Our field robotics team surveys quarries and spoil heaps with a large, slow vehicle. We need a small scout that drives ahead, maps the ground and reports where the large vehicle can pass. Round-wheeled scouts have stuck at rock steps, so we want a hybrid leg-wheel rover. Our workshop will build and repair it, five a year.

It carries our laser scanner (50 x 50 x 70 mm, 130 g), which must tilt under power, and a fixed camera (29 x 29 x 42 mm) with its lens. Crews sometimes need the camera to look closer in, so the nose must also set lower by hand between runs.

Our payload modules are 154 mm square. They locate on four 4 mm pins on a 100 mm circle, latch on a central post with a 7 mm neck and 12 mm head, and draw power and data through two 18-pin contact fields.

The ground is sandy, with blown dust and splashes but no immersion. A person beside the rover and a person at a distance must each be able to cut the drives while the computer stays on.

| Need | Target or limit |
|---|---|
| Mass without payload, for one person to carry | 9.2 kg |
| Payload | 3.6 kg |
| Length x width, to fit the carrier's bay | 1,100 x 650 mm |
| Ground clearance, wheels at their lowest | 90 mm |
| Step climbed | 120 mm |
| Rise under one wheel, with all others still on the ground | 250 mm |
| Speed on level ground | 0.8 m/s |
| Supply; draw in straight driving; run time | 44.4 V; 75 W; 1.2 h |
| Scanner tilt from upright | 40° forward, 60° back |
| Nose-down setting | 5° |
| Cost each, parts and workshop time | €25,000 |

**Design reasoning**

## What one foot must carry

My mass estimate is 10.7 kg, above the limit, so I size for the heavier figure: 10.7 + 3.6 = 14.3 kg, or 140 N. On a rock step one foot may carry all of it, 200 mm from the axle: 140 x 0.2 = 28 N m. That is each drive's peak torque.

A blocked wheel at that torque also pushes with 140 N. Two rear wheels blocked in opposite senses on a 560 mm track twist the tail with 140 x 0.56 = 78 N m.

## Choosing the way it walks

| Choice | Taken | Alternative | Why it loses |
|---|---|---|---|
| Wheel | star with feet | round, 400 mm | on a 120 mm edge it needs friction of tan 66° = 2.2, unless the other axle pushes |
| Legs a wheel | 5 | 4 | lowest axle 171 cos 45° + 29 = 150 mm; the belly hangs 61 mm below it, which leaves 89 mm |
| Axles | 2 | 3 | 2 x 410 + 400 = 1,220 mm long |
| Rear axle | free to roll | rigid | a 250 mm rise under one wheel lifts another |
| Gear ratio | 100 | 160 | 0.57 m/s |
| Gear ratio | 100 | 50 | twice the motor current, four times the copper heat |
| Decks | sandwich | 2 mm aluminium | over twice the mass, a sixth of the stiffness |

Five legs keep the axle between 167 and 200 mm up. The same star at 350 mm diameter would leave only 85 mm under the belly. A 566 mm wheelbase leaves 166 mm between the wheels, and the rover steers by driving its sides at different speeds.

The stars are 15 mm glass-epoxy plate. Aluminium would weigh 2.7/1.9 = 1.4 times as much. With a leg wedged at stall I estimate a 160 MPa peak against 340 MPa bending strength, still to be proved on a first star.

## One drive, used four times

Each wheel has a 50 mm frameless motor and a size 14 strain wave set in line.

- **Torque:** the motor gives 0.25 N m at 3.4 A. At 5.4 A and 70% gear efficiency, 5.4 x 0.0735 x 100 x 0.7 = 28 N m. The gear's rated torque is 7.8 N m.
- **Joint:** six M4 screws hold the gear cup to the output shaft, 6 x 5.6 kN x 0.15 x 8.5 mm = 43 N m by friction. Two dowels add to that.
- **Bearing:** the star runs 32.5 mm outside a crossed roller bearing. With 140 N down and 70 N sideways at the foot, the moment is about 18.6 N m, so the bearing sees 2 x 18.6/0.033 + 140 = 1.3 kN of its 3.83 kN.

A rod through the hollow rotor brings the wheel's angle to a sensor on the drive board. A lip seal and O-rings are there to keep sand out; how long the lip lasts in it is still to be tested.

## A light body between two decks

Two 13 mm decks carry the front drives, battery and electronics. With 0.5 mm phenolic skins (about 7 GPa) on 12 mm foam, bending stiffness is 7,000 x 0.5 x 12.5²/2 = 273,000 N mm, against 47,000 for 2 mm aluminium. Milled blocks stand between the decks and take the drives. Hull and cover are only 1.6 mm skins.

## A tail that rolls and sets

The rear axle hangs on a hollow 7075 shaft, 25 mm outside and 20 mm inside, in two bearings 40 mm apart. Each bearing takes 78/0.04 = 1,950 N. Rubber-sleeved stops end the roll at about 35° each way.

Two 8 mm 7075 trusses join the roll joint to the body. Two 3 mm dowels, 21 mm apart, carry each rear drive's torque into its truss: 28/0.021 = 1,330 N, or 74 MPa in the cross member's holes.

The trusses pivot on two cheeks. A lock bolt in a curved slot holds any setting over 16°. The far end lowers the rear axle 65 mm, which tips the nose down 6.8°.

The lock holds by friction between the slot's ends. In reverse against a block, with the nose fully down, it must hold (280 x 0.255 + 70 x 0.234)/2/0.048 = 910 N a side. An M6 nut clamping with 6 kN gives 6,000 x 0.15 = 900 N on one face, so alone it may slip back towards level. In the lowest setting an M6 screw through each cheek therefore stands in the slot's empty end. It can carry the whole load: 910 N x 4 mm / 10.7 mm³ = 340 MPa in bending, against 450 MPa for A2-70 stainless.

At the level setting the slot's end carries this load, and the screw is parked in the cheek's upper hole. Between the two only friction holds, so the crew drives in no other setting.

## Sensors over the nose

A bus servo tilts the scanner in a cradle, with a ball bearing on the far side. The scanner needs about 0.03 N m, and the servo stalls at 2 N m. The camera stands beside it, on a shelf screwed to the bearing's bracket.

## What five a year allows

At this volume the cost aim rules out moulds and dies, except two forming tools and one small mould for 100 feet a year.

| Pieces | Material | Process and what it asks |
|---|---|---|
| Hull, cover | ASA | formed over a raised tool; 3° draft, openings routed |
| Deck skins; cores | phenolic laminate; rigid foam | laser; insert holes |
| Mounts, blocks, brackets, cradle, axle block, payload box | 6061 | milled; inside corners rounded |
| Trusses, cross member, cheeks | 7075 | milled; trusses and cross member reamed as a set |
| Drive housings, cans, axle tubes, roll housing, inserts | 6061 | turned |
| Output and roll shafts, hubs, stops | 7075 | turned; hub lobes milled |
| Rotor shafts, latch post; guide pins; clamp discs | 303; 420; 42CrMo4 | turned |
| Stars | G10 | routed; window corners rounded |
| Feet | natural rubber | moulded |
| Bench plate, lids, grille, foot plates | 6061 | laser |
| Belly pan | 5052 | laser, one bend |
| Battery tray, socket boss | PA12 | powder printed |
| Gaskets, pads | foam, EPDM | laser |
| Circuit boards | FR4 | etched, reflowed |

Motors, gear sets, bearings, seals, servo, computer, battery, radio units, connectors and latches are bought.

## Power, stop and cables

The battery gives 44.4 x 2.1 = 93 Wh. Computer, sensors, fan and router take 12 x 2.85 + 5 x 0.5 = 37 W before converter losses. Lifting the rover 33 mm at each step costs 140 x 0.033 x 5 x 50/60 x 44.4/48 = 18 W, or 25 W through the gears.

A stop button on the rear axle and a radio receiver sit in series with the drive relay's coil. Either one cuts all four drives and leaves the computer on.

The rear drives' cable runs along the left truss and through the hollow roll shaft, so it only twists as the axle rolls. Every drive lead has a service loop, so it is plugged outside its tube.

## Building it and getting back in

1. Build the four drives.
2. Bond the decks, screw the blocks to the lower one and set it in the hull.
3. Fit cans, battery, electronics and front drives, then close with the upper deck.
4. Fit the cover, then the sensor plate.
5. Build axle, roll joint and frame, hang them on the cheeks, and add the rear drives and wheels.

For service the sensor plate is screwed on 22 mm higher, and the cover lifts out to the rear. The battery charges in place; changing it means lifting out the computer.

## Check against the brief

| Target | Verdict |
|---|---|
| Mass 9.2 kg | missed: about 10.7 kg, before the brakes |
| Payload 3.6 kg | to be tested; included in the loads above |
| 1,100 x 650 mm | met: 966 x 587 mm over the feet |
| Clearance 90 mm | met: 106 mm at the belly pan |
| Step 120 mm | to be tested |
| One wheel up 250 mm | met: 560 sin 35° = about 320 mm; with the legs at their worst positions, 560 sin 31.6° − 33 = about 260 mm |
| 0.8 m/s | met by calculation: 50/60 x 44.4/48 x 1.19 m a turn = 0.9 m/s |
| 44.4 V | met: 12 cells x 3.7 V = 44.4 V |
| 75 W, 1.2 h | to be tested; 93/75 = 1.24 h leaves no reserve, and the brakes' coils will draw on it too; a full power sum, with all losses, must set the battery's size |
| Tilt 40° and 60° | met: 45° and 70° |
| Nose down 5° | met by calculation: 6.8°, set by hand, with a screw in each cheek that can take the 910 N; its hold against a block is still to be tested |
| Payload interface | met in size: 154 mm lid, four 4 mm pins on a 100 mm circle, post with 7 mm neck and 12 mm head, two 18-pin fields; the brief doesn't give the fields' places and wiring, so I need them from your team |
| Both stops | to be tested; by the circuit, either one opens the drive relay |
| Sand and splashes | to be tested; the front body's fan draws through 100 micron cloth, which passes finer dust, and its drains and tie tube notches are open; the rover needs a finer filter that still cools the computer, baffles at the openings, and a gasket under the payload lid, which has none |
| €25,000 | not costed; served by four identical drives, formed shells and few dedicated tools; parts and workshop hours have yet to be priced |
| Maps and reports | not shown: scanner, camera and router are aboard, but software and radio range have to be worked out |

Weak spots still open, to be settled before release:

- I estimate 210 MPa in the cross member with both rear drives at peak, still to be tested. 7075 yields at about 500 MPa, but fatigue under repeated peaks must be worked out.
- Motor leads pass the end shield in sleeves, without grommets, and could chafe; the holes need grommets or rounded edges.
- There is little room for a hand at the can screws and foot screws; the workshop must try its keys there on the first rover.
- The edges of belly pan and axle tubes must be broken by hand.

## It can roll off a slope and weighs too much

- There is no brake, so a stopped rover on a slope is not positively held and could roll into someone. Spring-applied brakes on the rotors must close whenever the drives are cut; their number, torque and room have to be worked out, and they cost run time and mass, which raises the 28 N m that a drive must give. That is already its peak, so motor and gear must then be checked again.
- The rover is 10.7 - 9.2 = 1.5 kg over its limit, more than the whole battery weighs. Can your team accept 10.7 kg plus the brakes, and perhaps a larger battery, for one person to carry?

The model that follows has no brakes. They, the weak spots above and the answer on mass hold up its release.

design.py (build123d, millimetres) builds the pieces and their assembly, and ends with product, the parts list, where each made piece names the folder of its shop programs. Its other words: bodies: what moves as one, the first standing still; joins: how the copies of a body hold; joints: a tree, each at 0 in the pose drawn; stops: copies that meet at the end of a range; couples: gears, screws, belts and cables; rolls: how it runs on the floor; order: each copy with the way it comes from, and how far; show: about six seconds of the product at work; along: threaded on before the wire is fixed; wobbles: wheels off centre; carries: the load of its use; yearly: how many are made in a year; spec: the ratings, loads, sizes and flows of such a product; drives: what moves each axis; tools: tool points with their payload; harnesses: wires and cables with their ends, holds and runs, cut to length; tolerances: datums, sizes and fits that matter, by piece. Part 1 of 4:

FILE: design.py
"""Scout rover on four star wheels: front body, lockable rear frame, rolling rear axle and tilting laser scanner."""
import math
from functools import cache

from build123d import *


# Chassis frame: origin in the middle of the front axle, x to the rear, y to the rover's right, z up.
WHEELBASE, TRACK = 566, 560
WHEEL_ANGLES = {"front left": 81, "front right": 62, "rear left": 102, "rear right": 77}  # one leg, up from +x
ROLL_RANGE = 35  # each way
HINGE, HINGE_RANGE, LOCK_RADIUS = (326, 17), 16, 48  # the slot's far end lowers the rear axle 65 mm
TILT_AXIS, TILT_PARKED, TILT_FORWARD = (-23, 119), 68, 45  # degrees back and forward from upright

# ISO metric threads, ISO 273 clearance holes, and heads as (diameter, height, key)
PITCH = {2.5: 0.45, 3: 0.5, 4: 0.7, 5: 0.8, 6: 1, 8: 1.25, 12: 1.5}
CLEAR = {2.5: 2.9, 3: 3.4, 4: 4.5, 5: 5.5, 6: 6.6, 8: 9}
CORE = {2.5: 2.05, 3: 2.5, 4: 3.3, 5: 4.2, 6: 5, 8: 6.8, 12: 10.5}
CAP_HEAD = {2.5: (4.5, 2.5, 2), 3: (5.5, 3, 2.5), 4: (7, 4, 3), 5: (8.5, 5, 4), 6: (10, 6, 5), 8: (13, 8, 6)}
BUTTON_HEAD = {3: (5.7, 1.65, 2), 4: (7.6, 2.2, 2.5)}
PRESS, SNUG = 0.012, 0.005  # the middle of an M7 bearing seat, and of an H6 seat or h6 pilot
O_RING_SEAT = (2.8, 0.8)  # for a 1 mm cord: what it adds to the bore, and its depth
SHOULDER_HEAD = {8: (13, 5.5, 4)}


def polar(radius, angle, centre=(0, 0)):
    return (centre[0] + radius * math.cos(math.radians(angle)), centre[1] + radius * math.sin(math.radians(angle)))


def circle_of(diameter, count, start=0):
    return [polar(diameter / 2, start + k * 360 / count) for k in range(count)]


def both_sides(points):
    return [(x, side * y) for x, y in points for side in (-1, 1)]


def mirrored(half):
    """A whole outline from the corners of its +y half."""
    return [(x, -y, *rest) for x, y, *rest in half] + half[::-1]


# Star wheel: five petals, each a root circle and a tip circle joined by two arcs
LEGS, STAR_T = 5, 15
PETAL_ROOT, PETAL_ROOT_R, PETAL_TIP, PETAL_TIP_R, PETAL_SIDE_R = 21.5, 8.5, 161, 10, 178
STRUT, RIM, WEB_R = 4.5, 5.5, 44
NOTCH_R, NOTCH_DEPTH, NOTCH_PITCH, SIDE_NOTCHES, WEB_NOTCHES = 4.5, 1.4, 11.5, 5, 8
WINDOW_R = 1.6  # the points of the small windows
FOOT_SCREW_SEAT, WHEEL_SCREW_SINK, LOBE_PLAY = 170, (15.5, 8.5), 0.05
WHEEL_WASHER = (15, 8.4, 1.6)  # ISO 7092
FOOT_W, TREAD_CENTRE, TREAD_R, TREAD_DEPTH, TREAD_RIBS, TREAD_STEP = 27, 171, 29, 2.2, 10, 13.5
FOOT_OVAL, FOOT_EAR = (187, 7.7, 15.5), [(172, 25, 20), (160, 21, 2.5), (165, 10)]
FOOT_EYE = [(165, 20, 1), (176, 22.4, 12), (185.5, 20.5, 1.2), (177, 11, 1.2)]
FOOT_PLATE, FOOT_PLATE_SEAT = (16, 24, 3), 179.3

# Wheel drive, along its own z
DRIVE_FACE = 212  # from the middle plane
FLANGE_D, DRIVE_PILOT, FLANGE_HOLES = 76, 61, circle_of(68, 9, 10)
JOINING_HOLES = FLANGE_HOLES[::3]
MOUNTING_HOLES = [p for p in FLANGE_HOLES if p not in JOINING_HOLES]
SPLINE_D, SPLINE_T, SPLINE_HOLES = 50, 6, circle_of(44, 6)  # strain wave set, size 14
CUP_BORE, CUP_BOSS, CUP_HOLES, CUP_DOWELS = 11, 3, circle_of(17, 6), circle_of(18.5, 2, 30)  # six M4 grip 43 N m, and two dowels bear 60 more
CAP_HOLES, HUB_HOLES = circle_of(51, 8), circle_of(42, LEGS)
SHIELD_HOLES, DRIVE_BOARD_HOLES = circle_of(55, 3, 30), circle_of(44, 3, 90)
GEAR_RATIO = 100
BOARD_Z, SHIELD_Z, MOTOR_END, REAR_BEARING_Z, STATOR_Z, FRONT_BEARING_Z = -34, -29, -27, -26.5, -10, -5
SPLINE_Z, GEAR_FLANGE_Z, CUP_Z, OUTPUT_BEARING_Z, CAP_Z, HUB_Z = 5, 9, 29.5, 31.5, 39.5, 53.5
SPLINE_SEAT, STAR_Z = SPLINE_Z + SPLINE_T, (TRACK - STAR_T) / 2 - DRIVE_FACE
NIP, CAP_PILOT, CAP_FLANGE_Z, DISC_END = 0.2, 45, 41, 35.5  # seal cap and clamp disc stop short by the nip, so their screws clamp the crossed roller's rings
OUTPUT_END, SEAL_SEAT, DOWEL, DOWEL_GRIP = DISC_END + NIP, 30, (3, 14), 5
DOWEL_DRILL, DOWEL_DEPTH = 2.7, DOWEL_GRIP + 1.5  # shaft and disc are drilled and reamed together
SHAFT_END, SHAFT_NOSE, KEY_Z, KEY, CAP_FLOOR, HUB_SCREW_Z, HUB_TOP = -27.3, 13, 6, (2, 2, 6), CAP_FLANGE_Z + 3, HUB_Z + 5, 66
KEY_FLOOR, CIRCLIP_GROOVE, ROTOR_BORE, ROTOR_COUNTERBORE, CUP_WASHER = 2.8, (7.6, 0.9), 4, (6, 26), (24.5, 6, 1.5)
ROTOR_SEAT = 10.004  # k5, for 6800 bearings
WAVE_WASHERS, WAVE_WASHER_T, WAVE_ROOM = 2, 0.25, 1  # nested, they keep the rotor seated against the wave generator's thrust in braking
ANGLE_ROD, MAGNET, MAGNET_SEAT = (3, 65), (6, 2.5), (6.1, 2)  # the rod takes the wheel's angle through the hollow rotor to the board's sensor
DRIVE_BOARD_D, DRIVE_BOARD_NOTCH, BOARD_T, SPACER = 57, (18, 10), 1.6, 5
BRIDGE_AT, BRIDGE_CHIP, GAP_PAD_T = (-5, -14.5), (11, 15.9, 3.5), 2
PILOT_GROOVE = (DRIVE_PILOT - 2 * O_RING_SEAT[1], -3.3, -1.8)  # diameter, from, to
GEAR_ROOM = (56, SPLINE_SEAT + 6, CUP_Z)
MOTOR_POCKET_D, MOTOR_POCKET_Z, MOTOR_POCKET_R, MOTOR_BOSS_D = 49.5, FRONT_BEARING_Z + 1.5, 1, 23  # lightening pocket round the front bearing's boss

# Turned outlines: (diameter, z), then a chamfer, or a radius as a negative number
MOTOR_HOUSING = [
    (50.05, MOTOR_END, 0.5), (60, MOTOR_END, 0.5), (60, -19), (53, -19), (53, -5), (DRIVE_PILOT - 0.04, -5, 0.6), (DRIVE_PILOT - 0.04, PILOT_GROOVE[1]), PILOT_GROOVE[:2],
    PILOT_GROOVE[::2], (DRIVE_PILOT - 0.04, PILOT_GROOVE[2]), (DRIVE_PILOT - 0.04, 0), (FLANGE_D, 0, 0.3), (FLANGE_D, SPLINE_Z, 0.3), (55.9, SPLINE_Z), (55.9, 8, 0.5),
    (SPLINE_D + SNUG, 8, 0.3), (SPLINE_D + SNUG, 1.5), (16.5, 1.5), (16.5, 0), (19 + SNUG, 0), (19 + SNUG, FRONT_BEARING_Z, 0.3), (48.2, FRONT_BEARING_Z),
    (48.2, STATOR_Z), (50.05, STATOR_Z)]  # centred on the circular spline; 6800 seat, 50 x 8 stator
GEAR_HOUSING = [
    (58.8, SPLINE_Z), (FLANGE_D, SPLINE_Z, 0.3), (FLANGE_D, GEAR_FLANGE_Z, 0.5), (59, GEAR_FLANGE_Z), (59, CAP_FLANGE_Z - NIP, 0.3), (CAP_PILOT, CAP_FLANGE_Z - NIP, 0.3),
    (CAP_PILOT, CAP_Z - NIP), (43.8, CAP_Z - NIP), (43.8, CAP_Z - O_RING_SEAT[1]), (41, CAP_Z - O_RING_SEAT[1], 0.3), (41, OUTPUT_BEARING_Z), (38, OUTPUT_BEARING_Z), (38, CUP_Z),
    GEAR_ROOM[::2], GEAR_ROOM[:2], (38, GEAR_ROOM[1]), (38, SPLINE_SEAT), (SPLINE_D + SNUG, SPLINE_SEAT), (SPLINE_D + SNUG, 8.2, 0.3), (56, 8.2),
    (56, SPLINE_Z + O_RING_SEAT[1], 0.3), (58.8, SPLINE_Z + O_RING_SEAT[1])]  # 25 x 41 x 8 seat, circular spline's seat, two O-rings
SEAL_CAP = [
    (36, CAP_Z), (CAP_PILOT - 0.02, CAP_Z, 0.4), (CAP_PILOT - 0.02, CAP_FLANGE_Z), (59, CAP_FLANGE_Z), (74, 47), (74, 53, 0.5), (63, 53, 0.3), (63, CAP_FLOOR, -2),
    (43, CAP_FLOOR), (43, 48), (40, 48, 0.5), (40, CAP_Z + 1), (36, CAP_Z + 1)]  # 30 x 40 x 7 seal
OUTPUT_SHAFT = [
    (0, OUTPUT_END), (25 - SNUG, OUTPUT_END, 0.4), (25 - SNUG, CAP_Z), (SEAL_SEAT, CAP_Z, 0.5), (SEAL_SEAT, 48.5), (49, 48.5, 0.3),
    (49, HUB_Z, 0.3), (19.97, HUB_Z), (19.97, HUB_Z + 3, 0.5), (0, HUB_Z + 3)]
CLAMP_DISC = [
    (0, 27), (CUP_BORE - SNUG, 27, 0.3), (CUP_BORE - SNUG, CUP_Z), (30, CUP_Z, 0.3), (30, OUTPUT_BEARING_Z), (25 - SNUG, OUTPUT_BEARING_Z), (25 - SNUG, DISC_END, 0.4), (0, DISC_END)]
ROTOR_SHAFT = [
    (0, SHAFT_END), (ROTOR_SEAT, SHAFT_END, 0.4), (ROTOR_SEAT, REAR_BEARING_Z + 5), (12.4, REAR_BEARING_Z + 5), (12.4, -17), (25.96, -17, 0.5), (25.96, -8), (28, -8), (28, -7), (12.4, -7),
    (12.4, FRONT_BEARING_Z), (ROTOR_SEAT, FRONT_BEARING_Z), (ROTOR_SEAT, 1, 0.3), (7.99, 1), (7.99, SPLINE_SEAT), (CIRCLIP_GROOVE[0], SPLINE_SEAT),
    (CIRCLIP_GROOVE[0], SPLINE_SEAT + CIRCLIP_GROOVE[1]), (7.99, SPLINE_SEAT + CIRCLIP_GROOVE[1]), (7.99, SHAFT_NOSE, 0.3), (0, SHAFT_NOSE)]  # DIN 471 groove
MAGNET_CUP = [(MAGNET_SEAT[0], -MAGNET_SEAT[1]), (8, -MAGNET_SEAT[1]), (8, 1, 0.3), (5, 1), (5, 6, 0.3), (ANGLE_ROD[0], 6), (ANGLE_ROD[0], 0), (MAGNET_SEAT[0], 0)]
END_SHIELD = [
    (14, SHIELD_Z), (60, SHIELD_Z, 0.3), (60, MOTOR_END), (50.04, MOTOR_END), (50.04, -25.5, 0.4), (23, -25.5), (23, -21.5, 0.3), (19.01, -21.5, 0.3),
    (19.01, REAR_BEARING_Z - WAVE_ROOM), (14, REAR_BEARING_Z - WAVE_ROOM)]
WHEEL_HUB = [(20, HUB_Z, 0.5), (64, HUB_Z), (64, 57), (51, 63, -16), (30, HUB_TOP), (12, HUB_TOP), (12, HUB_Z + 3.5), (20, HUB_Z + 3.5)]
CAN_END, CAN_PILOT, CAN_HOLES = -66, 47, circle_of(55, 6)
DRIVE_CAN = [
    (44, CAN_END - 2), (CAN_PILOT - 0.05, CAN_END - 2, 0.4), (CAN_PILOT - 0.05, CAN_END), (63.5, CAN_END, 0.5), (63.5, -5), (FLANGE_D, -5, 0.5), (FLANGE_D, 0, 0.3),
    (DRIVE_PILOT, 0, 0.5), (DRIVE_PILOT, CAN_END + 4.5), (44, CAN_END + 4.5, 0.5)]

# Cover and hull: corners of the plan's right half as (x, y, radius), taken at the height of the hull's rim
PLAN = [(-46, 92, 10), (-62, 108, 20), (-62, 200, 32), (135, 200, 20), (163, 172, 10), (256, 172, 20), (303, 134, 20), (303, 83, 16), (117, 83, 6)]
SHELL, DRAFT, RIM_Z, HULL_INSET, HULL_EDGE_R, COVER_EDGE_R = 1.6, 3, 38, 2.6, 6, 8
DECK_Z, SKIN, DECK_CORE, DECK_INSET = 30, 0.5, 12, 13.5  # inner faces of the two sandwich decks
DECK_T, COVER_GAP = DECK_CORE + 2 * SKIN, 3
HULL_BOTTOM, COVER_TOP = -DECK_Z - DECK_T - SHELL, DECK_Z + DECK_T + COVER_GAP + SHELL
SKIRT_Z, TAB_Z, TAB_W, SLOT_SKIRT_END, SKIRT_ARCH_R = 31, 12, 24, 276, 36
HUMP_X, HUMP, HUMP_H, HUMP_SLOPE, HUMP_BLEND = 34, (136, 148, 24), 10, 55, 6
GRILLE_X, GRILLE, GRILLE_SLOTS, GRILLE_PITCH, GRILLE_SLOT, VENT_WINDOW = 28, (82, 84, 1.5), 12, 6.2, (72, 3.6), (73, 74, 5)
FRONT_LATCH_Y, SIDE_LATCH_X, KEEPER_Z, LATCH_Z, RIVET_PITCH = 152, 199, 17, -9.5, 14
TIE_TUBE, TIE_TUBE_D, TIE_TUBE_WALL, TIE_NOTCH = (285, 21), 12, 1, 14
PANEL_HOLE = 12.2  # M12 sockets and switch
BOSS_H, BOSS_GLUE = 3, 0.2
SOCKET_BOSS = [(PANEL_HOLE + 0.3, BOSS_GLUE), (34, BOSS_GLUE), (34, 1), (25, BOSS_H, -8), (PANEL_HOLE + 0.3, BOSS_H)]
CAN_HOLE, CAN_NOTCH, CAN_GASKET = 65, 34, (69.5, 61.4, 5)  # a foam ring keeps the wheel's sand out of the gap
GASKET_W, GASKET_BITE = 8, 3  # sponge in the cover's corner; the latches draw it down on the hull's rim
DRAINS, DRAIN_D, FILTER_T = both_sides([(0, 175)]), 3, 0.2
SEAL_T, SEAL_SET, TAPE_T, TAPE_SET = 1, 0.8, 1.2, 0.8  # rubber and foam tape under the fittings, free and squeezed. The body is vented, not tight
GRILLE_Z = COVER_TOP + HUMP_H + TAPE_SET
LATCH_PLATE, LATCH_PLATE_Y, LATCH_PIN, RIVET_CLINCH = (23, 15, 1), 3, (6.5, 6), 0.7  # the clinches pass the hull's rim by 1.4

# Between the decks
BLOCK_H = 2 * (DECK_Z - 1)
MOUNT_T, MOUNT_WEB, MOUNT_L, MOUNT_POSTS = 10, 3.5, 86, 38
MOUNT_Y = DRIVE_FACE + CAN_END - MOUNT_T / 2
BRACE, BRACE_L, BRACE_T, BRACE_POSTS = (180, 107), 98, 8, 45
TAIL_Y, TAIL_T, TAIL_X, TAIL_POSTS, CHEEK_SCREWS = 111, 10, (245, 292), (250, 272), (5, -19)
NOSE_POST, NOSE_POST_SIZE = (-25, 40), (16, 10)
DECK_SCREWS = both_sides([NOSE_POST, (-MOUNT_POSTS, MOUNT_Y), (MOUNT_POSTS, MOUNT_Y), (BRACE[0] - BRACE_POSTS, BRACE[1]), (BRACE[0] + BRACE_POSTS, BRACE[1]),
                          *[(x, TAIL_Y) for x in TAIL_POSTS]])
HULL_SCREWS = both_sides([(-32, 165), (88, 30), (218, 140)])
BATTERY_X, BATTERY, BATTERY_Z, TRAY_WALL, STRAP_W, PAD_T = 28, (80, 106, 34), -25.5, 1.5, 20, 2
COMPUTER_X, COMPUTER, COMPUTER_Z, COMPUTER_HOLES = 36, (95, 125), 16, both_sides([(-43, 59), (43, 59)])  # 7.5 over the pack, for its strap and its swelling
BAY = (99, 164, 10)  # computer and battery lift out through this opening in the upper deck
FAN_X, FAN_Z, FAN_T, FAN_HOLES = GRILLE_X - COMPUTER_X, 24.7, 15, both_sides([(-25, 25), (25, 25)])  # 60 mm fan
FAN_COLLAR = (64, 57, 3.5)  # filtered air comes in within it, and leaves by the grille's edges, the grommets and the tie tube's notches
SINK_HOLES = [(FAN_X + x, y) for x, y in FAN_HOLES]
POWER_BOARD_AT, POWER_BOARD, POWER_BOARD_HOLES = (87, -138), (82, 92), both_sides([(-36, 33), (36, 33)])
IMU_AT, ROUTER_AT, RECEIVER_AT, UNIT_HOLES = (82, 152), (176, 136), (172, -142), [(-25, 0), (25, 0)]
TAPPED_INSERTS = HULL_SCREWS + [(at[0] + x, at[1] + y) for at, holes in (
    ((COMPUTER_X, 0), COMPUTER_HOLES), (POWER_BOARD_AT, POWER_BOARD_HOLES), (IMU_AT, UNIT_HOLES), (ROUTER_AT, UNIT_HOLES), (RECEIVER_AT, UNIT_HOLES)) for x, y in holes]
INSERT_D, TAPPED_INSERT_D, INSERT_SEAT = 10, 6, -3
INSERT_TOP = 1 - DECK_Z
STANDOFF = COMPUTER_Z - INSERT_TOP
DECK_INSERT = [(7.6, -DECK_T), (INSERT_D - 0.1, -DECK_T, 0.3), (INSERT_D - 0.1, 0), (14, 0), (14, 1), (CLEAR[4], 1), (CLEAR[4], INSERT_SEAT), (7.6, INSERT_SEAT)]
TAPPED_INSERT = [(3, -DECK_T), (TAPPED_INSERT_D - 0.1, -DECK_T, 0.3), (TAPPED_INSERT_D - 0.1, 0), (8.5, 0), (8.5, 1), (3, 1)]

# Sensor bench
BENCH_X, BENCH_T, BENCH_GAP, BENCH_PILOT, BENCH_SCREWS_Z, BENCH_BAR = -48, 3, 15, 6, (6, -16), (112, 34, 4)
BENCH_SPACER = [
    (4.2, -2.8), (BENCH_PILOT - 0.02, -2.8, 0.3), (BENCH_PILOT - 0.02, 0), (8, 0), (8, BENCH_GAP), (BENCH_PILOT - 0.02, BENCH_GAP),
    (BENCH_PILOT - 0.02, BENCH_GAP + 2.8, 0.3), (4.2, BENCH_GAP + 2.8)]  # bonded into the nose post; its free spigot is the bench's dowel
BENCH = [(-58, -22, 3), (58, -22, 3), (58, 14, 10), (73, 40, 10), (75, 116, 2), (62, 116, 2), (62, 90, 3), (-38, 90), (-38, 80), (-73, 80, 2), (-73, 40, 10), (-58, 14, 10)]
BENCH_TIES = [(-67, 55), (67, 55)]
CAMERA_AT, CAMERA, LENS_NOTCH_R = (21, -38, 99), (42, 29), 31.5
SCANNER_Y, SCANNER, SCANNER_SEAT, SCANNER_HOLES = 30, (50, 35, 43), -12, [(-20, 0), (20, 0)]
CRADLE_W, CRADLE_L, CRADLE_BASE, CRADLE_CHEEK, CRADLE_FLOOR, HORN_HOLES = 57, 54, 9, 3, 3, circle_of(15, 4, 45)
IDLER_Y, IDLER_T, IDLER_RING, IDLER_SCREWS_Z = 0.5, 8, 31, (70, 84)
TILT_SEAT, TILT_SHOULDER = 22 - PRESS, 19  # 608 bearing
SHELF_T, SHELF_X, SHELF_SCREWS_X, CAMERA_HOLES = 4, (22, 60), (30, 50), [(8, -10), (8, 10), (32, 0)]
SHELF_Z = CAMERA_AT[2] - CAMERA[1] / 2 - SHELF_T
TILT_SLEEVE = [(CLEAR[3], -9), (7.99, -9, 0.3), (7.99, 0), (11.5, 0), (11.5, 2, 0.3), (CLEAR[3], 2)]  # 608 bore
SERVO_Y, SERVO_BRACKET_T, SERVO_SCREWS_Z = 75.1, 6, (88, 108)
SERVO, SERVO_OFFSET, SERVO_EAR, SERVO_HOLES = (40.4, 20), 10.1, 2.5, both_sides([(-34.85, 5), (14.65, 5)])  # standard servo case

# Rear frame
TRUSS_Y, TRUSS_T, TRUSS_X, RAIL_Z, KEEL, KEEL_SLOPES = 90, 8, (318, 500), 27, (430, -60), (10, 27)
TRUSS_WINDOWS = [
    [(323, 8, 3.1), (343, 8, 3.1), (343, -22, 3.1), (323, -22, 3.1)],
    [(349, 7, 4), (408, -50, 3.1), (349, -39.5, 4)],
    [(427, 22, 3.1), (427, 2, 4), (416, 2, 4), (416, 22, 3.1), (356, 22, 3.1), (356, 10, 4), (414, -45, 8), (429, -45, 6), (471, 22, 3.1)],
    [(478, 22, 3.1), (491, 22, 3.1), (491, -22.5, 4), (431, -53, 3.1)]]
KEEL_ROD, CROSS_T, CROSS_SCREWS_Z = (427, -51), 10, (19, -14)  # both rear drives at their peak twist the cross member to 210 MPa
CROSS_X = TRUSS_X[1] - CROSS_T
CROSS_DOWELS_Z, CROSS_DOWEL_GRIP = (13, -8), DOWEL[1] - TRUSS_T  # two flush dowels a side take a rear drive's torque into the truss
CROSS_DOWEL_DEPTH = CROSS_DOWEL_GRIP + DOWEL_DEPTH - DOWEL_GRIP
CROSS_DOWEL_SEAT = DOWEL[0] - 0.02  # the dowels are tight in the cross member
CHEEK_T, CHEEK_FOOT, CHEEK_W, CHEEK_BOSS = 6, (301, 306), 20, 11
PAN_T, PAN_W, PAN_LEGS, PAN_SCREWS, PAN_BEND = 1, 196, (88, 56), (70, 45), 2
BOX_AT, BOX_SLOPE, BOX, BOX_H, BOX_LID, BOX_WALL, BOX_FLOOR = (387, 50), 5, 154, 35, 2, 1.5, 1.5
BOX_LID_HOLES = [(x, y) for x in (-72, 0, 72) for y in (-72, 0, 72) if x or y]
BOX_BAR, BOX_BARS_X, BOX_SCREWS_Y, BOX_SOCKET = 8, (-35, 38), 62, (60, -45)
GUIDE_PINS, CONTACT_FIELDS, CONTACT_FIELD, STATUS_WINDOW = circle_of(100, 4, -11), [(32, 35, -45), (32, -35, 45)], (28, 11), (-31, -28)
CONTACT_BOARD, CONTACT_BOARD_X, CONTACT_BOARD_HOLES = (88, 104), 5, circle_of(50, 4, -11)
CONTACT_PINS = [(4.4 * (column - 2.5), 3.4 * (row - 1)) for column in range(6) for row in range(3)]
CONTACT_HOLE, CONTACT_TAIL_HOLE, STATUS_BEZEL = 2.4, 1, 26
GUIDE_PIN = [(0, -5.5), (3, -5.5, 0.4), (3, 0), (10, 0), (10, 0.6), (4, 6), (4, 25, -1.5), (0, 25)]
LATCH_POST = [(0, -6.2), (4, -6.2, 0.5), (4, 0), (7, 0), (7, 13), (12, 13), (12, 15.5, 0.8), (0, 15.5)]

# Roll joint, along its own z
ROLL_BEARINGS, ROLL_FLANGE_HOLES, ROLL_SHAFT_HOLES, ROLL_PILOT = (-23, 17), circle_of(52, 4, 45), circle_of(38, 4, 45), 42
BLOCK, BLOCK_Z, BLOCK_WALL, BLOCK_FLOOR, BLOCK_LID, SHAFT_PILOT = (62, 92), (-30, 28), 5, 2, 2, 24
ROLL_SEAT = 37 - PRESS
BLOCK_FRONT = WHEELBASE - BLOCK[0] / 2 - TRUSS_X[1]
GLAND_Z, GLAND_THREAD, AXLE_CABLE_D = BLOCK_FRONT + 2, 7, 6  # an M12 x 1.5 gland closes the shaft round the axle's cable
ROLL_HOUSING = [
    (ROLL_SEAT, -23, 0.4), (41, -23, 0.5), (41, -CROSS_T - 1), (ROLL_PILOT - 0.04, -CROSS_T), (ROLL_PILOT - 0.04, 0), (60, 0, 0.3), (60, 3, 0.3), (41, 3), (41, 24, 0.5),
    (ROLL_SEAT, 24, 0.4), (ROLL_SEAT, 17), (35, 17), (35, -16), (ROLL_SEAT, -16)]  # two 6805 seats
ROLL_SHAFT = [
    (20, -37, 0.5), (25, -37, 1), (25, 24), (28.4, 24), (28.4, BLOCK_FRONT - 3), (46, BLOCK_FRONT - 3, 0.3), (46, BLOCK_FRONT, 0.3), (SHAFT_PILOT - 0.04, BLOCK_FRONT),
    (SHAFT_PILOT - 0.04, GLAND_Z, 0.4), (0, GLAND_Z), (0, GLAND_Z - GLAND_THREAD), (20, GLAND_Z - GLAND_THREAD)]  # M25 x 1.5 for a KM5 nut
ROLL_THREAD, ROLL_SPACER = (-37, -26), [(25.2, 0), (28.2, 0, 0.2), (28.2, 33, 0.2), (25.2, 33)]
STOP_RADIUS, STOP_SLEEVE, STOP_FOOT, STRIKER_D, STRIKER_GRIP = 38, (16, 10, 15), 4, 14, 18  # one stop bears 100 N at a wheel
STOP_POST = [(0, 0), (15, 0, 0.3), (15, STOP_FOOT, 0.3), (10.5, STOP_FOOT), (10.5, STOP_FOOT + STOP_SLEEVE[2], 1), (0, STOP_FOOT + STOP_SLEEVE[2])]  # stretches its sleeve
STRIKER = [(CLEAR[6], 0), (STRIKER_D, 0), (STRIKER_D, 24, 0.5), (10.5, 24), (10.5, STRIKER_GRIP), (CLEAR[6], STRIKER_GRIP)]
STOP_ANGLE = ROLL_RANGE + 2 * math.degrees(math.asin((STOP_SLEEVE[0] + STRIKER_D) / 4 / STOP_RADIUS))
STOP_POSTS = [polar(STOP_RADIUS, 180 + STOP_ANGLE), polar(STOP_RADIUS, -STOP_ANGLE)]
STRIKERS = [(-STOP_RADIUS, 0), (STOP_RADIUS, 0)]
READER_HOLES = [(-9, -29), (9, -29)]

# Rear axle
TUBE_ROOT, TUBE_PILOT, TUBE_FLANGE, TUBE_HOLES, VENT_AT = BLOCK[1] / 2 - DRIVE_FACE, 50, 58, both_sides([(-22.5, 22.5), (22.5, 22.5)]), (-150, 26)
AXLE_TUBE = [
    (47, TUBE_ROOT - 2.5), (TUBE_PILOT - 0.05, TUBE_ROOT - 2.5, 0.4), (TUBE_PILOT - 0.05, TUBE_ROOT), (78, TUBE_ROOT), (78, TUBE_ROOT + 4), (53, TUBE_ROOT + 4), (53, -140, -20), (50, -132, -20),
    (50, -112, -50), (63.5, -90, -20), (63.5, -5), (FLANGE_D, -5), (FLANGE_D, 0, 0.3), (DRIVE_PILOT, 0, 0.5), (DRIVE_PILOT, -89), (47, -112)]
BLOCK_LID_HOLES, STOP_BUTTON, VENT_SEAT = both_sides([(-27.5, 42.3), (27.5, 42.3)]), (-14, 25), 12


def outline(corners):
    """A face through (x, y) corners; a third number rounds that corner."""
    with BuildSketch(mode=Mode.PRIVATE) as face:
        points = [p[:2] for p in corners]
        turning = sum(a[0] * b[1] - a[1] * b[0] for a, b in zip(points, points[1:] + points[:1]))
        Polygon(*(points if turning > 0 else points[::-1]), align=None)
        for x, y, radius in (p for p in corners if len(p) > 2):
            fillet(face.vertices().sort_by_distance((x, y, 0))[0], radius)
    return face.sketch


def half_section(profile):
    """The face that a turned outline sweeps about z."""
    with BuildSketch(Plane.XZ, mode=Mode.PRIVATE) as face:
        add(outline([(d / 2, z) for d, z, *_ in profile]))
        for d, z, edge in (p for p in profile if len(p) > 2):
            corner = face.vertices().sort_by_distance((d / 2, z, 0))[0]
            chamfer(corner, edge) if edge > 0 else fillet(corner, -edge)
    return face.sketch


def turned(profile):
    with BuildPart() as piece:
        revolve(half_section(profile), Axis.Z)
    return piece.part


def level(z, up=1):
    """A plane at height z that looks up or down."""
    return Plane((0, 0, z), (up, 0, 0), (0, 0, up))


def holes(face, points, diameter, depth):
    """Holes into the piece being built, from a plane on its surface."""
    with Locations(*[face.location * Pos(*p) for p in points]):
        Cylinder(diameter / 2, depth, align=HANGING, mode=Mode.SUBTRACT)


def blind_threads(face, points, size, depth):
    holes(face, points, size, depth)
    holes(face, points, CORE[size], depth + 2 * PITCH[size])


def o_ring_seat(face, bore):
    holes(face, MIDDLE, bore + O_RING_SEAT[0], O_RING_SEAT[1])


STANDING, HANGING = (Align.CENTER, Align.CENTER, Align.MIN), (Align.CENTER, Align.CENTER, Align.MAX)
MIDDLE = [(0, 0)]


# ---------------------------------------------------------------- wheels

def side_centre():
    """Centre of the arc that forms a petal's +y side."""
    a, b, span = PETAL_SIDE_R - PETAL_ROOT_R, PETAL_SIDE_R - PETAL_TIP_R, PETAL_TIP - PETAL_ROOT
    along = (a * a - b * b + span * span) / (2 * span)
    return (PETAL_ROOT + along, -math.sqrt(a * a - along * along))


def bearing_of(point, centre):
    return math.degrees(math.atan2(point[1] - centre[1], point[0] - centre[0]))


def petal(grown):
    centre = side_centre()
    root, crown, tip = (polar(PETAL_SIDE_R + grown, a, centre) for a in (bearing_of((PETAL_ROOT, 0), centre), 90, bearing_of((PETAL_TIP, 0), centre)))
    low_root, low_crown, low_tip = ((x, -y) for x, y in (root, crown, tip))
    with BuildSketch(mode=Mode.PRIVATE) as face:
        with BuildLine():
            ThreePointArc(low_root, low_crown, low_tip)
            ThreePointArc(low_tip, (PETAL_TIP + PETAL_TIP_R + grown, 0), tip)
            ThreePointArc(tip, crown, root)
            ThreePointArc(root, (PETAL_ROOT - PETAL_ROOT_R - grown, 0), low_root)
        make_face()
    return face.sketch


def make_wheel_star():
    side, half = side_centre(), 180 / LEGS
    skew = math.radians(half - bearing_of(side, (0, 0)))
    reach = math.hypot(*side) * math.cos(skew) + math.sqrt((PETAL_SIDE_R + RIM + WEB_R) ** 2 - (math.hypot(*side) * math.sin(skew)) ** 2)
    web = polar(reach, half)  # the web's arc touches two neighbouring petals
    blend, tip = bearing_of(web, side), bearing_of((PETAL_TIP, 0), side)
    flank = [polar(PETAL_SIDE_R + RIM, a, side) for a in (tip, (tip + blend) / 2, blend)]
    spun = lambda p, k: polar(math.hypot(*p), bearing_of(p, (0, 0)) + 2 * half * k)
    flipped = lambda p: (p[0], -p[1])
    sunk, step = NOTCH_R - NOTCH_DEPTH, math.degrees(NOTCH_PITCH / PETAL_SIDE_R)
    notches = both_sides([polar(PETAL_SIDE_R + RIM + sunk, blend - (k + 0.7) * step, side) for k in range(SIDE_NOTCHES)])
    notches += [polar(WEB_R - sunk, 180 + half + (k + 0.5 - WEB_NOTCHES / 2) * math.degrees(NOTCH_PITCH / WEB_R), web) for k in range(WEB_NOTCHES)]
    with BuildSketch() as window:
        Polygon((0, 0), flank[2], spun(flipped(flank[2]), 1), align=None)
        with Locations(side, spun(flipped(side), 1)):
            Circle(PETAL_SIDE_R + STRUT, mode=Mode.SUBTRACT)
        with Locations(web):
            Circle(WEB_R + RIM, mode=Mode.SUBTRACT)
        Circle(PETAL_ROOT_R, mode=Mode.SUBTRACT)
        fillet(window.vertices(), WINDOW_R)
    with BuildSketch() as opening:
        add(petal(0))
        Rectangle(2 * FOOT_SCREW_SEAT, 2 * FOOT_SCREW_SEAT, mode=Mode.INTERSECT)
        fillet(opening.vertices().group_by(Axis.X)[-1], 3)
    with BuildPart() as star:
        with BuildSketch():
            with BuildLine():
                for k in range(LEGS):
                    ThreePointArc(*[spun(flipped(p), k) for p in flank[::-1]])
                    ThreePointArc(*[spun(p, k) for p in (flipped(flank[0]), (PETAL_TIP + PETAL_TIP_R + RIM, 0), flank[0])])
                    ThreePointArc(*[spun(p, k) for p in flank])
                    ThreePointArc(spun(flank[2], k), spun(polar(reach - WEB_R, half), k), spun(flipped(flank[2]), k + 1))
            make_face()
            with PolarLocations(0, LEGS):
                add(opening.sketch, mode=Mode.SUBTRACT)
                add(window.sketch, mode=Mode.SUBTRACT)
                with Locations(*notches):
                    Circle(NOTCH_R, mode=Mode.SUBTRACT)
        extrude(amount=STAR_T)
        holes(level(STAR_T), MIDDLE, CLEAR[8], STAR_T)
        holes(level(STAR_T), MIDDLE, *WHEEL_SCREW_SINK)
        for leg in leg_places():
            holes(Plane(leg * Pos(0, 0, FOOT_PLATE_SEAT)), MIDDLE, CLEAR[3], FOOT_PLATE_SEAT - FOOT_SCREW_SEAT)
    return star.part


def leg_places():
    """On the star: z runs out along each leg and y along the axle."""
    return [Plane((0, 0, STAR_T / 2), (*polar(1, a + 90), 0), (*polar(1, a), 0)).location for a in range(0, 360, 360 // LEGS)]


def foot_section():
    tread = [polar(TREAD_R - TREAD_DEPTH * (1 - k % 2), k * TREAD_STEP / 2, (TREAD_CENTRE, 0)) for k in range(TREAD_RIBS + 1)]
    with BuildSketch(mode=Mode.PRIVATE) as face:
        add(outline(mirrored(tread[1:] + FOOT_EAR) + tread[:1]))
        add(petal(RIM), mode=Mode.SUBTRACT)
        with Locations((FOOT_OVAL[0], 0)):
            Ellipse(*FOOT_OVAL[1:], mode=Mode.SUBTRACT)
        with Locations((FOOT_PLATE_SEAT + FOOT_PLATE[2] / 2, 0)):
            Rectangle(FOOT_PLATE[2] + 0.04, FOOT_PLATE[0] + 0.4, mode=Mode.SUBTRACT)
        for side in (-1, 1):
            add(outline([(x, side * y, r) for x, y, r in FOOT_EYE]), mode=Mode.SUBTRACT)
    return Pos(-FOOT_PLATE_SEAT, 0) * face.sketch


def make_foot():
    with BuildPart() as foot:
        extrude(foot_section(), FOOT_W / 2, both=True)
        holes(Plane.YZ.offset(1), MIDDLE, CLEAR[3], 6)
    return foot.part


def make_foot_plate():
    with BuildPart() as plate:
        with BuildSketch():
            RectangleRounded(*FOOT_PLATE[:2], 2)
            Circle(3 / 2, mode=Mode.SUBTRACT)
        extrude(amount=FOOT_PLATE[2])
    return plate.part


def make_wheel_hub():
    with BuildPart() as hub:
        revolve(half_section(WHEEL_HUB), Axis.Z)
        with BuildSketch(level(STAR_Z)):  # five lobes stay, and drive the star by its petal roots
            Circle(FLANGE_D / 2)
            with PolarLocations(0, LEGS):
                add(petal(-LOBE_PLAY), mode=Mode.SUBTRACT)
        extrude(amount=STAR_T, mode=Mode.SUBTRACT)
        holes(level(HUB_TOP), HUB_HOLES, CLEAR[3], HUB_TOP - HUB_Z)
        holes(level(HUB_TOP), HUB_HOLES, 6.5, HUB_TOP - HUB_SCREW_Z)
    return hub.part


# ---------------------------------------------------------------- wheel drive

def make_motor_housing():
    with BuildPart() as housing:
        revolve(half_section(MOTOR_HOUSING), Axis.Z)
        holes(level(SPLINE_Z), MOUNTING_HOLES, CLEAR[3], SPLINE_Z)
        holes(level(SPLINE_Z), JOINING_HOLES, 3, SPLINE_Z)
        with BuildSketch(level(MOTOR_POCKET_Z)):
            Circle(MOTOR_POCKET_D / 2)
            Circle(MOTOR_BOSS_D / 2, mode=Mode.SUBTRACT)
        extrude(amount=SPLINE_Z - MOTOR_POCKET_Z, mode=Mode.SUBTRACT)
        fillet(housing.edges(Select.LAST).group_by(Axis.Z)[0], MOTOR_POCKET_R)
        blind_threads(level(MOTOR_END, -1), SHIELD_HOLES, 2.5, 5)
    return housing.part


def make_gear_housing():
    with BuildPart() as housing:
        revolve(half_section(GEAR_HOUSING), Axis.Z)
        holes(level(GEAR_FLANGE_Z), FLANGE_HOLES, CLEAR[3], GEAR_FLANGE_Z - SPLINE_Z)
        blind_threads(level(CAP_FLANGE_Z - NIP), CAP_HOLES, 3, 8)
        holes(level(SPLINE_SEAT, -1), SPLINE_HOLES, 3, GEAR_ROOM[1] - SPLINE_SEAT)
    return housing.part


def make_seal_cap():
    with BuildPart() as cap:
        revolve(half_section(SEAL_CAP), Axis.Z)
        holes(level(CAP_FLOOR), CAP_HOLES, CLEAR[3], CAP_FLOOR - CAP_Z)
        holes(level(HUB_Z), FLANGE_HOLES, CLEAR[3], HUB_Z - CAP_Z)  # a straight key reaches the flange screws through these
    return cap.part


def make_output_shaft():
    with BuildPart() as shaft:
        revolve(half_section(OUTPUT_SHAFT), Axis.Z)
        blind_threads(level(HUB_Z + 3), MIDDLE, 8, 15)
        holes(level(HUB_Z), HUB_HOLES, 3, 5)
        blind_threads(level(OUTPUT_END, -1), CUP_HOLES, 4, 10.5)
        with Locations(*[(x, y, OUTPUT_END) for x, y in CUP_DOWELS]):
            Cylinder(DOWEL[0] / 2, DOWEL_GRIP, align=STANDING, mode=Mode.SUBTRACT)
            Cylinder(DOWEL_DRILL / 2, DOWEL_DEPTH, align=STANDING, mode=Mode.SUBTRACT)  # room under the reamer
    return shaft.part


def make_rotor_shaft():  # austenitic, so that it does not short the encoder magnet's field
    with BuildPart() as shaft:
        revolve(half_section(ROTOR_SHAFT), Axis.Z)
        holes(level(SHAFT_NOSE), MIDDLE, ROTOR_BORE, SHAFT_NOSE - SHAFT_END)
        holes(level(SHAFT_END, -1), MIDDLE, *ROTOR_COUNTERBORE)
        holes(level(FRONT_BEARING_Z), circle_of(18.5, 8), 5, 15)
        with BuildSketch(Plane.YZ.offset(KEY_FLOOR)):  # DIN 6885 keyway
            with Locations((0, KEY_Z)):
                SlotOverall(KEY[2], KEY[0], rotation=90)
        extrude(amount=KEY[1], mode=Mode.SUBTRACT)
    return shaft.part


def make_end_shield():
    with BuildPart() as shield:
        revolve(half_section(END_SHIELD), Axis.Z)
        holes(level(MOTOR_END), SHIELD_HOLES, CLEAR[2.5], MOTOR_END - SHIELD_Z)
        holes(level(0), DRIVE_BOARD_HOLES, 2.5, -SHIELD_Z)
        holes(level(0), circle_of(37, 6)[:4], 11, -SHIELD_Z)  # ways for the phase and sensor leads; solid behind the bridge
    return shield.part


def make_clamp_disc():
    with BuildPart() as clamp:
        revolve(half_section(CLAMP_DISC), Axis.Z)
        holes(level(DISC_END), CUP_HOLES, CLEAR[4], DISC_END - CUP_Z)
        holes(level(DISC_END), CUP_DOWELS, DOWEL[0], DISC_END - CUP_Z)
        holes(level(DISC_END), MIDDLE, ANGLE_ROD[0], DISC_END - CLAMP_DISC[0][1])
    return clamp.part


def make_cup_washer():  # it also shuts the dowels in
    with BuildPart() as washer:
        add(tube(*CUP_WASHER))
        holes(level(CUP_WASHER[2]), CUP_HOLES, CLEAR[4], CUP_WASHER[2])
    return washer.part


def make_magnet_cup():
    return turned(MAGNET_CUP)


def make_drive_board():
    with BuildPart() as board:
        with BuildSketch():
            Circle(DRIVE_BOARD_D / 2)
            with PolarLocations(DRIVE_BOARD_NOTCH[0] + 10, 2):
                RectangleRounded(20, DRIVE_BOARD_NOTCH[1], 2, mode=Mode.SUBTRACT)
        extrude(amount=BOARD_T)
        holes(level(BOARD_T), DRIVE_BOARD_HOLES, 2.7, BOARD_T)
    return board.part


def make_drive_can():
    with BuildPart() as can:
        revolve(half_section(DRIVE_CAN), Axis.Z)
        holes(level(0), MOUNTING_HOLES, 3, 5)
        holes(level(CAN_END, -1), CAN_HOLES, 3, 4.5)
    return can.part


# ---------------------------------------------------------------- front body

@cache
def plan(inset):
    with BuildSketch(mode=Mode.PRIVATE) as face:
        add(outline(mirrored(PLAN)))
        if inset:
            offset(amount=-inset)
    return face.sketch


def on_wall(x, y, z, cover=False):
    """A plane on the outside of the hull or the cover, where the plan passes (x, y): z points out and y up."""
    corners = [Vector(*p[:2]) for p in mirrored(PLAN)]
    a, b = min(zip(corners, corners[1:] + corners[:1]), key=lambda e: (e[0] - (x, y)).length + (e[1] - (x, y)).length - (e[1] - e[0]).length)
    along, slope = (b - a).normalized(), math.tan(math.radians(DRAFT if cover else -DRAFT))
    out, inset = Vector(along.Y, -along.X), (z - RIM_Z) * slope + (0 if cover else HULL_INSET)
    return Plane(Vector(x, y, z) - out * inset, along, out + (0, 0, slope))


def midway(k, side):
    return ((PLAN[k][0] + PLAN[k + 1][0]) / 2, side * (PLAN[k][1] + PLAN[k + 1][1]) / 2)


LATCH_SPOTS = both_sides([(PLAN[1][0], FRONT_LATCH_Y), (SIDE_LATCH_X, PLAN[4][1])])
RIVETS = [(-RIVET_PITCH / 2, 0), (RIVET_PITCH / 2, 0)]
TAIL_SOCKETS = [on_wall(*midway(5, -1), z) for z in (19, -18)]  # payload above, rear axle below
CHARGE_SOCKET, MAIN_SWITCH = on_wall(*midway(3, -1), 20), on_wall(*midway(3, -1), -5)
ANTENNA_SOCKETS = [on_wall(x, y, 15) for x, y in both_sides([(234, PLAN[4][1])])]
CAN_OPENINGS = [on_wall(x, y, 0) for x, y in both_sides([(0, PLAN[2][1])])]
GROMMETS = [on_wall(x, y, -2) for x, y in both_sides([(PLAN[0][0], 75)])]


def hull_body(wall, top):
    """What the hull encloses, from its outside or from a wall's thickness further in."""
    with BuildPart(mode=Mode.PRIVATE) as body:
        extrude(level(HULL_BOTTOM + wall) * plan(HULL_INSET + wall), top - HULL_BOTTOM - wall)
        draft(body.faces().filter_by(lambda f: abs(f.normal_at().Z) < 0.1), level(RIM_Z), -DRAFT)
        fillet(body.edges().group_by(Axis.Z)[0], HULL_EDGE_R - wall)
    return body.part

def hull_holes():
    """(plane, diameter) of each drilled hole."""
    found = [(face, PANEL_HOLE) for face in (*TAIL_SOCKETS, MAIN_SWITCH)] + [(CHARGE_SOCKET, 9.2)]
    found += [(face, 6.5) for face in ANTENNA_SOCKETS] + [(face, 16) for face in GROMMETS]
    found += [(Plane(on_wall(*spot, LATCH_Z).location * Pos(*p)), 3.1) for spot in LATCH_SPOTS for p in RIVETS]
    found += [(Plane(on_wall(x, y, z).origin, z_dir=(-1, 0, 0)), 9) for x, y in both_sides([(PLAN[0][0], NOSE_POST[1])]) for z in BENCH_SCREWS_Z]
    found += [(Plane(on_wall(x, y, z).origin, z_dir=(1, 0, 0)), CHEEK_BOSS + 1) for x, y in both_sides([(PLAN[6][0], TAIL_Y)]) for z in CHEEK_SCREWS]
    found += [(Plane((x, y, HULL_BOTTOM), z_dir=(0, 0, -1)), DRAIN_D) for x, y in DRAINS]
    return found + [(Plane((x, y, HULL_BOTTOM), z_dir=(0, 0, -1)), CLEAR[3]) for x, y in HULL_SCREWS]


def make_hull():
    with BuildPart() as hull:
        add(hull_body(0, RIM_Z))
        add(hull_body(SHELL, RIM_Z + 1), mode=Mode.SUBTRACT)
        for face in CAN_OPENINGS:
            holes(face.offset(SHELL), MIDDLE, CAN_HOLE, 3 * SHELL)
        with Locations((TIE_TUBE[0], 0, TIE_TUBE[1] - TIE_NOTCH / 2)):
            Box(TIE_NOTCH, 2 * TAIL_Y, RIM_Z, align=STANDING, mode=Mode.SUBTRACT)
        for face, diameter in hull_holes():
            holes(face.offset(SHELL), MIDDLE, diameter, 3 * SHELL)
    return hull.part


def cover_body(wall, bottom):
    with BuildPart(mode=Mode.PRIVATE) as body:
        top, inset = COVER_TOP - wall, wall * math.tan(math.radians(90 - HUMP_SLOPE) / 2)
        extrude(level(bottom) * plan(wall), top - bottom)
        draft(body.faces().filter_by(lambda f: abs(f.normal_at().Z) < 0.1), level(RIM_Z), DRAFT)
        fillet(body.edges().group_by(Axis.Z)[-1], COVER_EDGE_R - wall)
        with BuildSketch(level(top)):
            with Locations((HUMP_X, 0)):
                RectangleRounded(HUMP[0] - 2 * inset, HUMP[1] - 2 * inset, HUMP[2] - inset)
        extrude(amount=HUMP_H, taper=HUMP_SLOPE)
        fillet(body.faces().filter_by(Plane.XY).sort_by(Axis.Z)[-2].inner_wires()[0].edges(), HUMP_BLEND + wall)
        fillet(body.edges().group_by(Axis.Z)[-1], HUMP_BLEND + SHELL - wall)
    return body.part


def cover_holes():
    return [(Plane(on_wall(*spot, KEEPER_Z, True).location * Pos(*p)), 3.1) for spot in LATCH_SPOTS for p in RIVETS]


def make_cover():
    with BuildPart() as cover:
        add(cover_body(0, TAB_Z))
        add(cover_body(SHELL, TAB_Z - 1), mode=Mode.SUBTRACT)
        with BuildSketch(level(SKIRT_Z)):  # the skirt stays deep inside the slot and at the four latch tabs
            Rectangle(2 * WHEELBASE, TRACK)
            with Locations(*LATCH_SPOTS):
                Rectangle(TAB_W, TAB_W, mode=Mode.SUBTRACT)
            Rectangle(SLOT_SKIRT_END, 2 * TAIL_Y, align=(Align.MIN, Align.CENTER), mode=Mode.SUBTRACT)
        extrude(amount=-SKIRT_Z, mode=Mode.SUBTRACT)
        Cylinder(SKIRT_ARCH_R, TRACK, rotation=(90, 0, 0), mode=Mode.SUBTRACT)
        with BuildSketch(level(COVER_TOP)):
            with Locations((GRILLE_X, 0)):
                RectangleRounded(*VENT_WINDOW)
        extrude(amount=2 * HUMP_H, mode=Mode.SUBTRACT)
        for face, diameter in cover_holes():
            holes(face.offset(SHELL), MIDDLE, diameter, 3 * SHELL)
    return cover.part


def make_grille():
    with BuildPart() as grille:
        with BuildSketch():
            RectangleRounded(*GRILLE[:2], 4)
            with GridLocations(GRILLE_PITCH, 0, GRILLE_SLOTS, 1):
                SlotOverall(*GRILLE_SLOT, rotation=90, mode=Mode.SUBTRACT)
            Rectangle(2 * GRILLE_PITCH, 8)  # bridge across the two middle slots
        extrude(amount=GRILLE[2])
    return grille.part


def make_grille_tape():
    with BuildPart() as tape:
        with BuildSketch():
            RectangleRounded(*GRILLE[:2], 4)
            RectangleRounded(*VENT_WINDOW, mode=Mode.SUBTRACT)
        extrude(amount=TAPE_T)
    return tape.part


def make_filter_cloth():
    with BuildPart() as cloth:
        with BuildSketch():
            RectangleRounded(*GRILLE[:2], 4)
        extrude(amount=FILTER_T)
    return cloth.part


def make_fan_collar():
    return tube(*FAN_COLLAR)


def make_socket_boss():  # bonded on, as the formed hull would not leave its tool with it
    return turned(SOCKET_BOSS)


def latch_plate(thickness):
    with BuildPart() as plate:
        with BuildSketch():
            with Locations((0, LATCH_PLATE_Y)):
                RectangleRounded(*LATCH_PLATE[:2], 2)
        extrude(amount=thickness)
        holes(level(thickness), RIVETS, 3.1, thickness)
    return plate.part


def make_keeper_pad():
    return latch_plate(SEAL_T)


@cache
def deck_outline():
    with BuildSketch(mode=Mode.PRIVATE) as face:
        add(plan(DECK_INSET))
        with Locations(*both_sides([(0, DRIVE_FACE)])):
            RectangleRounded(CAN_NOTCH, 6 - 2 * CAN_END, 3, mode=Mode.SUBTRACT)
    return face.sketch


def deck_layer(thickness, upper):
    with BuildPart() as layer:
        with BuildSketch():
            add(deck_outline())
            with Locations(*DECK_SCREWS):
                Circle(INSERT_D / 2, mode=Mode.SUBTRACT)
            if upper:
                with Locations((COMPUTER_X, 0)):
                    RectangleRounded(*BAY, mode=Mode.SUBTRACT)
                with Locations(*both_sides([POWER_BOARD_AT])):  # hatches over the fuse and the inertial unit
                    RectangleRounded(66, 56, 12, mode=Mode.SUBTRACT)
            else:
                with Locations(*TAPPED_INSERTS):
                    Circle(TAPPED_INSERT_D / 2, mode=Mode.SUBTRACT)
        extrude(amount=thickness)
    return layer.part


def make_lower_skin():
    return deck_layer(SKIN, False)


def make_lower_core():
    return deck_layer(DECK_CORE, False)


def make_upper_skin():
    return deck_layer(SKIN, True)


def make_upper_core():
    return deck_layer(DECK_CORE, True)


def make_cover_gasket():
    with BuildPart() as gasket:
        add(cover_body(SHELL, RIM_Z - GASKET_BITE))
        extrude(plan(SHELL + GASKET_W), COVER_TOP + HUMP_H, mode=Mode.SUBTRACT)
    return gasket.part


def make_can_gasket():
    return tube(*CAN_GASKET)


def make_deck_insert():
    return turned(DECK_INSERT)


def make_tapped_insert():
    return turned(TAPPED_INSERT)


def deck_threads(posts, thickness):
    """M4 threads in both edges of a plate that stands between the decks."""
    for side in (-1, 1):
        blind_threads(Plane((0, side * BLOCK_H / 2, thickness / 2), (1, 0, 0), (0, side, 0)), [(x, 0) for x in posts], 4, 9.5)


def make_drive_mount():
    with BuildPart() as mount:
        Box(MOUNT_L, BLOCK_H, MOUNT_T, align=STANDING)
        with Locations((0, 0, MOUNT_WEB)):
            Box(4 * MOUNT_POSTS - MOUNT_L, BLOCK_H, MOUNT_T, align=STANDING, mode=Mode.SUBTRACT)
        holes(level(MOUNT_T), MIDDLE, CAN_PILOT, MOUNT_T)
        holes(level(MOUNT_T), CAN_HOLES, CLEAR[3], MOUNT_T)
        deck_threads((-MOUNT_POSTS, MOUNT_POSTS), MOUNT_T)
    return mount.part


def make_side_brace():
    inner, half, bar = 2 * BRACE_POSTS - BRACE_L / 2, BLOCK_H / 2, 2.5
    with BuildPart() as brace:
        with BuildSketch():
            add(outline(mirrored([(-BRACE_L / 2, half), (-inner, half), (0, bar, 6), (inner, half), (BRACE_L / 2, half)])))
            for side in (-1, 1):
                add(outline([(side * inner, 2 * bar - half, 3.1), (side * inner, half - 2 * bar, 3.1), (side * 4, 0, 3.1)]), mode=Mode.SUBTRACT)
        extrude(amount=BRACE_T)
        deck_threads((-BRACE_POSTS, BRACE_POSTS), BRACE_T)
    return brace.part


def make_tail_block():
    with BuildPart() as block:
        with BuildSketch():
            add(outline(mirrored([(0, BLOCK_H / 2), (TAIL_X[1] - TAIL_X[0], BLOCK_H / 2)])))
            add(outline(mirrored([(4, 15, 5), (31, 15, 5)])), mode=Mode.SUBTRACT)
        extrude(amount=TAIL_T)
        holes(level(TAIL_T), [(TIE_TUBE[0] - TAIL_X[0], TIE_TUBE[1])], TIE_TUBE_D + 0.1, TAIL_T)
        deck_threads([x - TAIL_X[0] for x in TAIL_POSTS], TAIL_T)
        blind_threads(Plane.YZ.offset(TAIL_X[1] - TAIL_X[0]), [(z, TAIL_T / 2) for z in CHEEK_SCREWS], 5, 12.5)
    return block.part


def make_nose_post():
    with BuildPart() as post:
        Box(NOSE_POST_SIZE[0], BLOCK_H, NOSE_POST_SIZE[1], align=STANDING)
        deck_threads([0], NOSE_POST_SIZE[1])
        holes(Plane.YZ.offset(NOSE_POST_SIZE[0] / 2), [(z, NOSE_POST_SIZE[1] / 2) for z in BENCH_SCREWS_Z], 4, NOSE_POST_SIZE[0])
        holes(Plane.ZY.offset(NOSE_POST_SIZE[0] / 2), [(NOSE_POST_SIZE[1] / 2, z) for z in BENCH_SCREWS_Z], BENCH_PILOT, BENCH_T)
    return post.part


def tube(outside, bore, length):
    with BuildPart() as piece:
        Cylinder(outside / 2, length, align=STANDING)
        holes(level(length), MIDDLE, bore, length)
    return piece.part


def make_tie_tube():
    return tube(TIE_TUBE_D, TIE_TUBE_D - 2 * TIE_TUBE_WALL, 2 * TAIL_Y + TAIL_T)


def make_battery_tray():
    floor = BATTERY_Z + DECK_Z - 1.5
    with BuildPart() as tray:
        with BuildSketch():
            RectangleRounded(BATTERY[0] + 2 * TRAY_WALL + 0.4, BATTERY[1] + 2 * TRAY_WALL + 0.4, 4)
        extrude(amount=16)
        with BuildSketch(level(floor)):
            RectangleRounded(BATTERY[0] + 0.6, BATTERY[1] + 0.6, 2.5)
        extrude(amount=16, mode=Mode.SUBTRACT)
        with BuildSketch():
            with GridLocations(0, 64, 1, 2):
                RectangleRounded(60, 26, 6)
        extrude(amount=floor, mode=Mode.SUBTRACT)
        Box(2 * BATTERY[0], STRAP_W + 1, 1.4, align=STANDING, mode=Mode.SUBTRACT)  # tunnel for the strap
    return tray.part


def make_battery_pad():
    with BuildPart() as pad:
        with BuildSketch():
            RectangleRounded(BATTERY[0] - 2, BATTERY[1] - 2, 4)
        extrude(amount=PAD_T)
    return pad.part


def make_power_board():
    with BuildPart() as board:
        with BuildSketch():
            RectangleRounded(*POWER_BOARD, 3)
        extrude(amount=BOARD_T)
        holes(level(BOARD_T), POWER_BOARD_HOLES, 3.2, BOARD_T)
    return board.part


# ---------------------------------------------------------------- sensor bench

BENCH_HOLES = [(side * NOSE_POST[1], z) for side in (-1, 1) for z in BENCH_SCREWS_Z]
IDLER_HOLES = [(IDLER_Y - IDLER_T / 2, z) for z in IDLER_SCREWS_Z]
SERVO_BRACKET_HOLES = [(SERVO_Y - SERVO_EAR - SERVO_BRACKET_T / 2, z) for z in SERVO_SCREWS_Z]


def make_bench_plate():
    with BuildPart() as plate:
        extrude(outline(BENCH), BENCH_T)
        holes(level(BENCH_T), [CAMERA_AT[1:]], 2 * LENS_NOTCH_R, BENCH_T)
        holes(level(BENCH_T), BENCH_HOLES[:2], BENCH_PILOT, BENCH_T)  # reamed, so that the sensors keep their aim
        holes(level(BENCH_T), BENCH_HOLES[2:], BENCH_PILOT + 0.4, BENCH_T)
        holes(level(BENCH_T), BENCH_TIES, CLEAR[4], BENCH_T)
        holes(level(BENCH_T), IDLER_HOLES + SERVO_BRACKET_HOLES, CLEAR[3], BENCH_T)
    return plate.part


def make_bench_bar():
    with BuildPart() as bar:
        with BuildSketch():
            with Locations((0, sum(BENCH_SCREWS_Z) / 2)):
                RectangleRounded(*BENCH_BAR[:2], 3)
        extrude(amount=BENCH_BAR[2])
        holes(level(BENCH_BAR[2]), BENCH_HOLES, CLEAR[4], BENCH_BAR[2])
    return bar.part


def make_bench_spacer():
    return turned(BENCH_SPACER)


def bench_threads(heights, thickness):
    """M3 threads in the front edge of a bracket whose origin is the tilt axis."""
    blind_threads(Plane((BENCH_X - TILT_AXIS[0], 0, thickness / 2), (0, 1, 0), (-1, 0, 0)), [(z - TILT_AXIS[1], 0) for z in heights], 3, 6)


def make_idler_bracket():
    front, shelf, end = BENCH_X - TILT_AXIS[0], SHELF_Z - TILT_AXIS[1], SHELF_X[1] - 4 - TILT_AXIS[0]
    with BuildPart() as bracket:
        with BuildSketch():
            add(outline([(front, -55), (front + 11, -55, 3), (front + 22, shelf - 7, 8), (end, shelf - 7, 2), (end, shelf), (4, shelf, 8), (7, 0), (-9, 0), (-14, -29, 5), (front, -29)]))
            Circle(IDLER_RING / 2)
            fillet(vertices().filter_by(lambda v: abs(math.hypot(v.X, v.Y) - IDLER_RING / 2) < 0.01 and v.Y < -1), 3.1)
        extrude(amount=IDLER_T)
        holes(level(IDLER_T), MIDDLE, TILT_SEAT, 7)
        holes(level(IDLER_T), MIDDLE, TILT_SHOULDER, IDLER_T)
        bench_threads(IDLER_SCREWS_Z, IDLER_T)
        holes(Plane((0, shelf, IDLER_T / 2), (1, 0, 0), (0, 1, 0)), [(x - TILT_AXIS[0], 0) for x in SHELF_SCREWS_X], 3, 7)
    return bracket.part
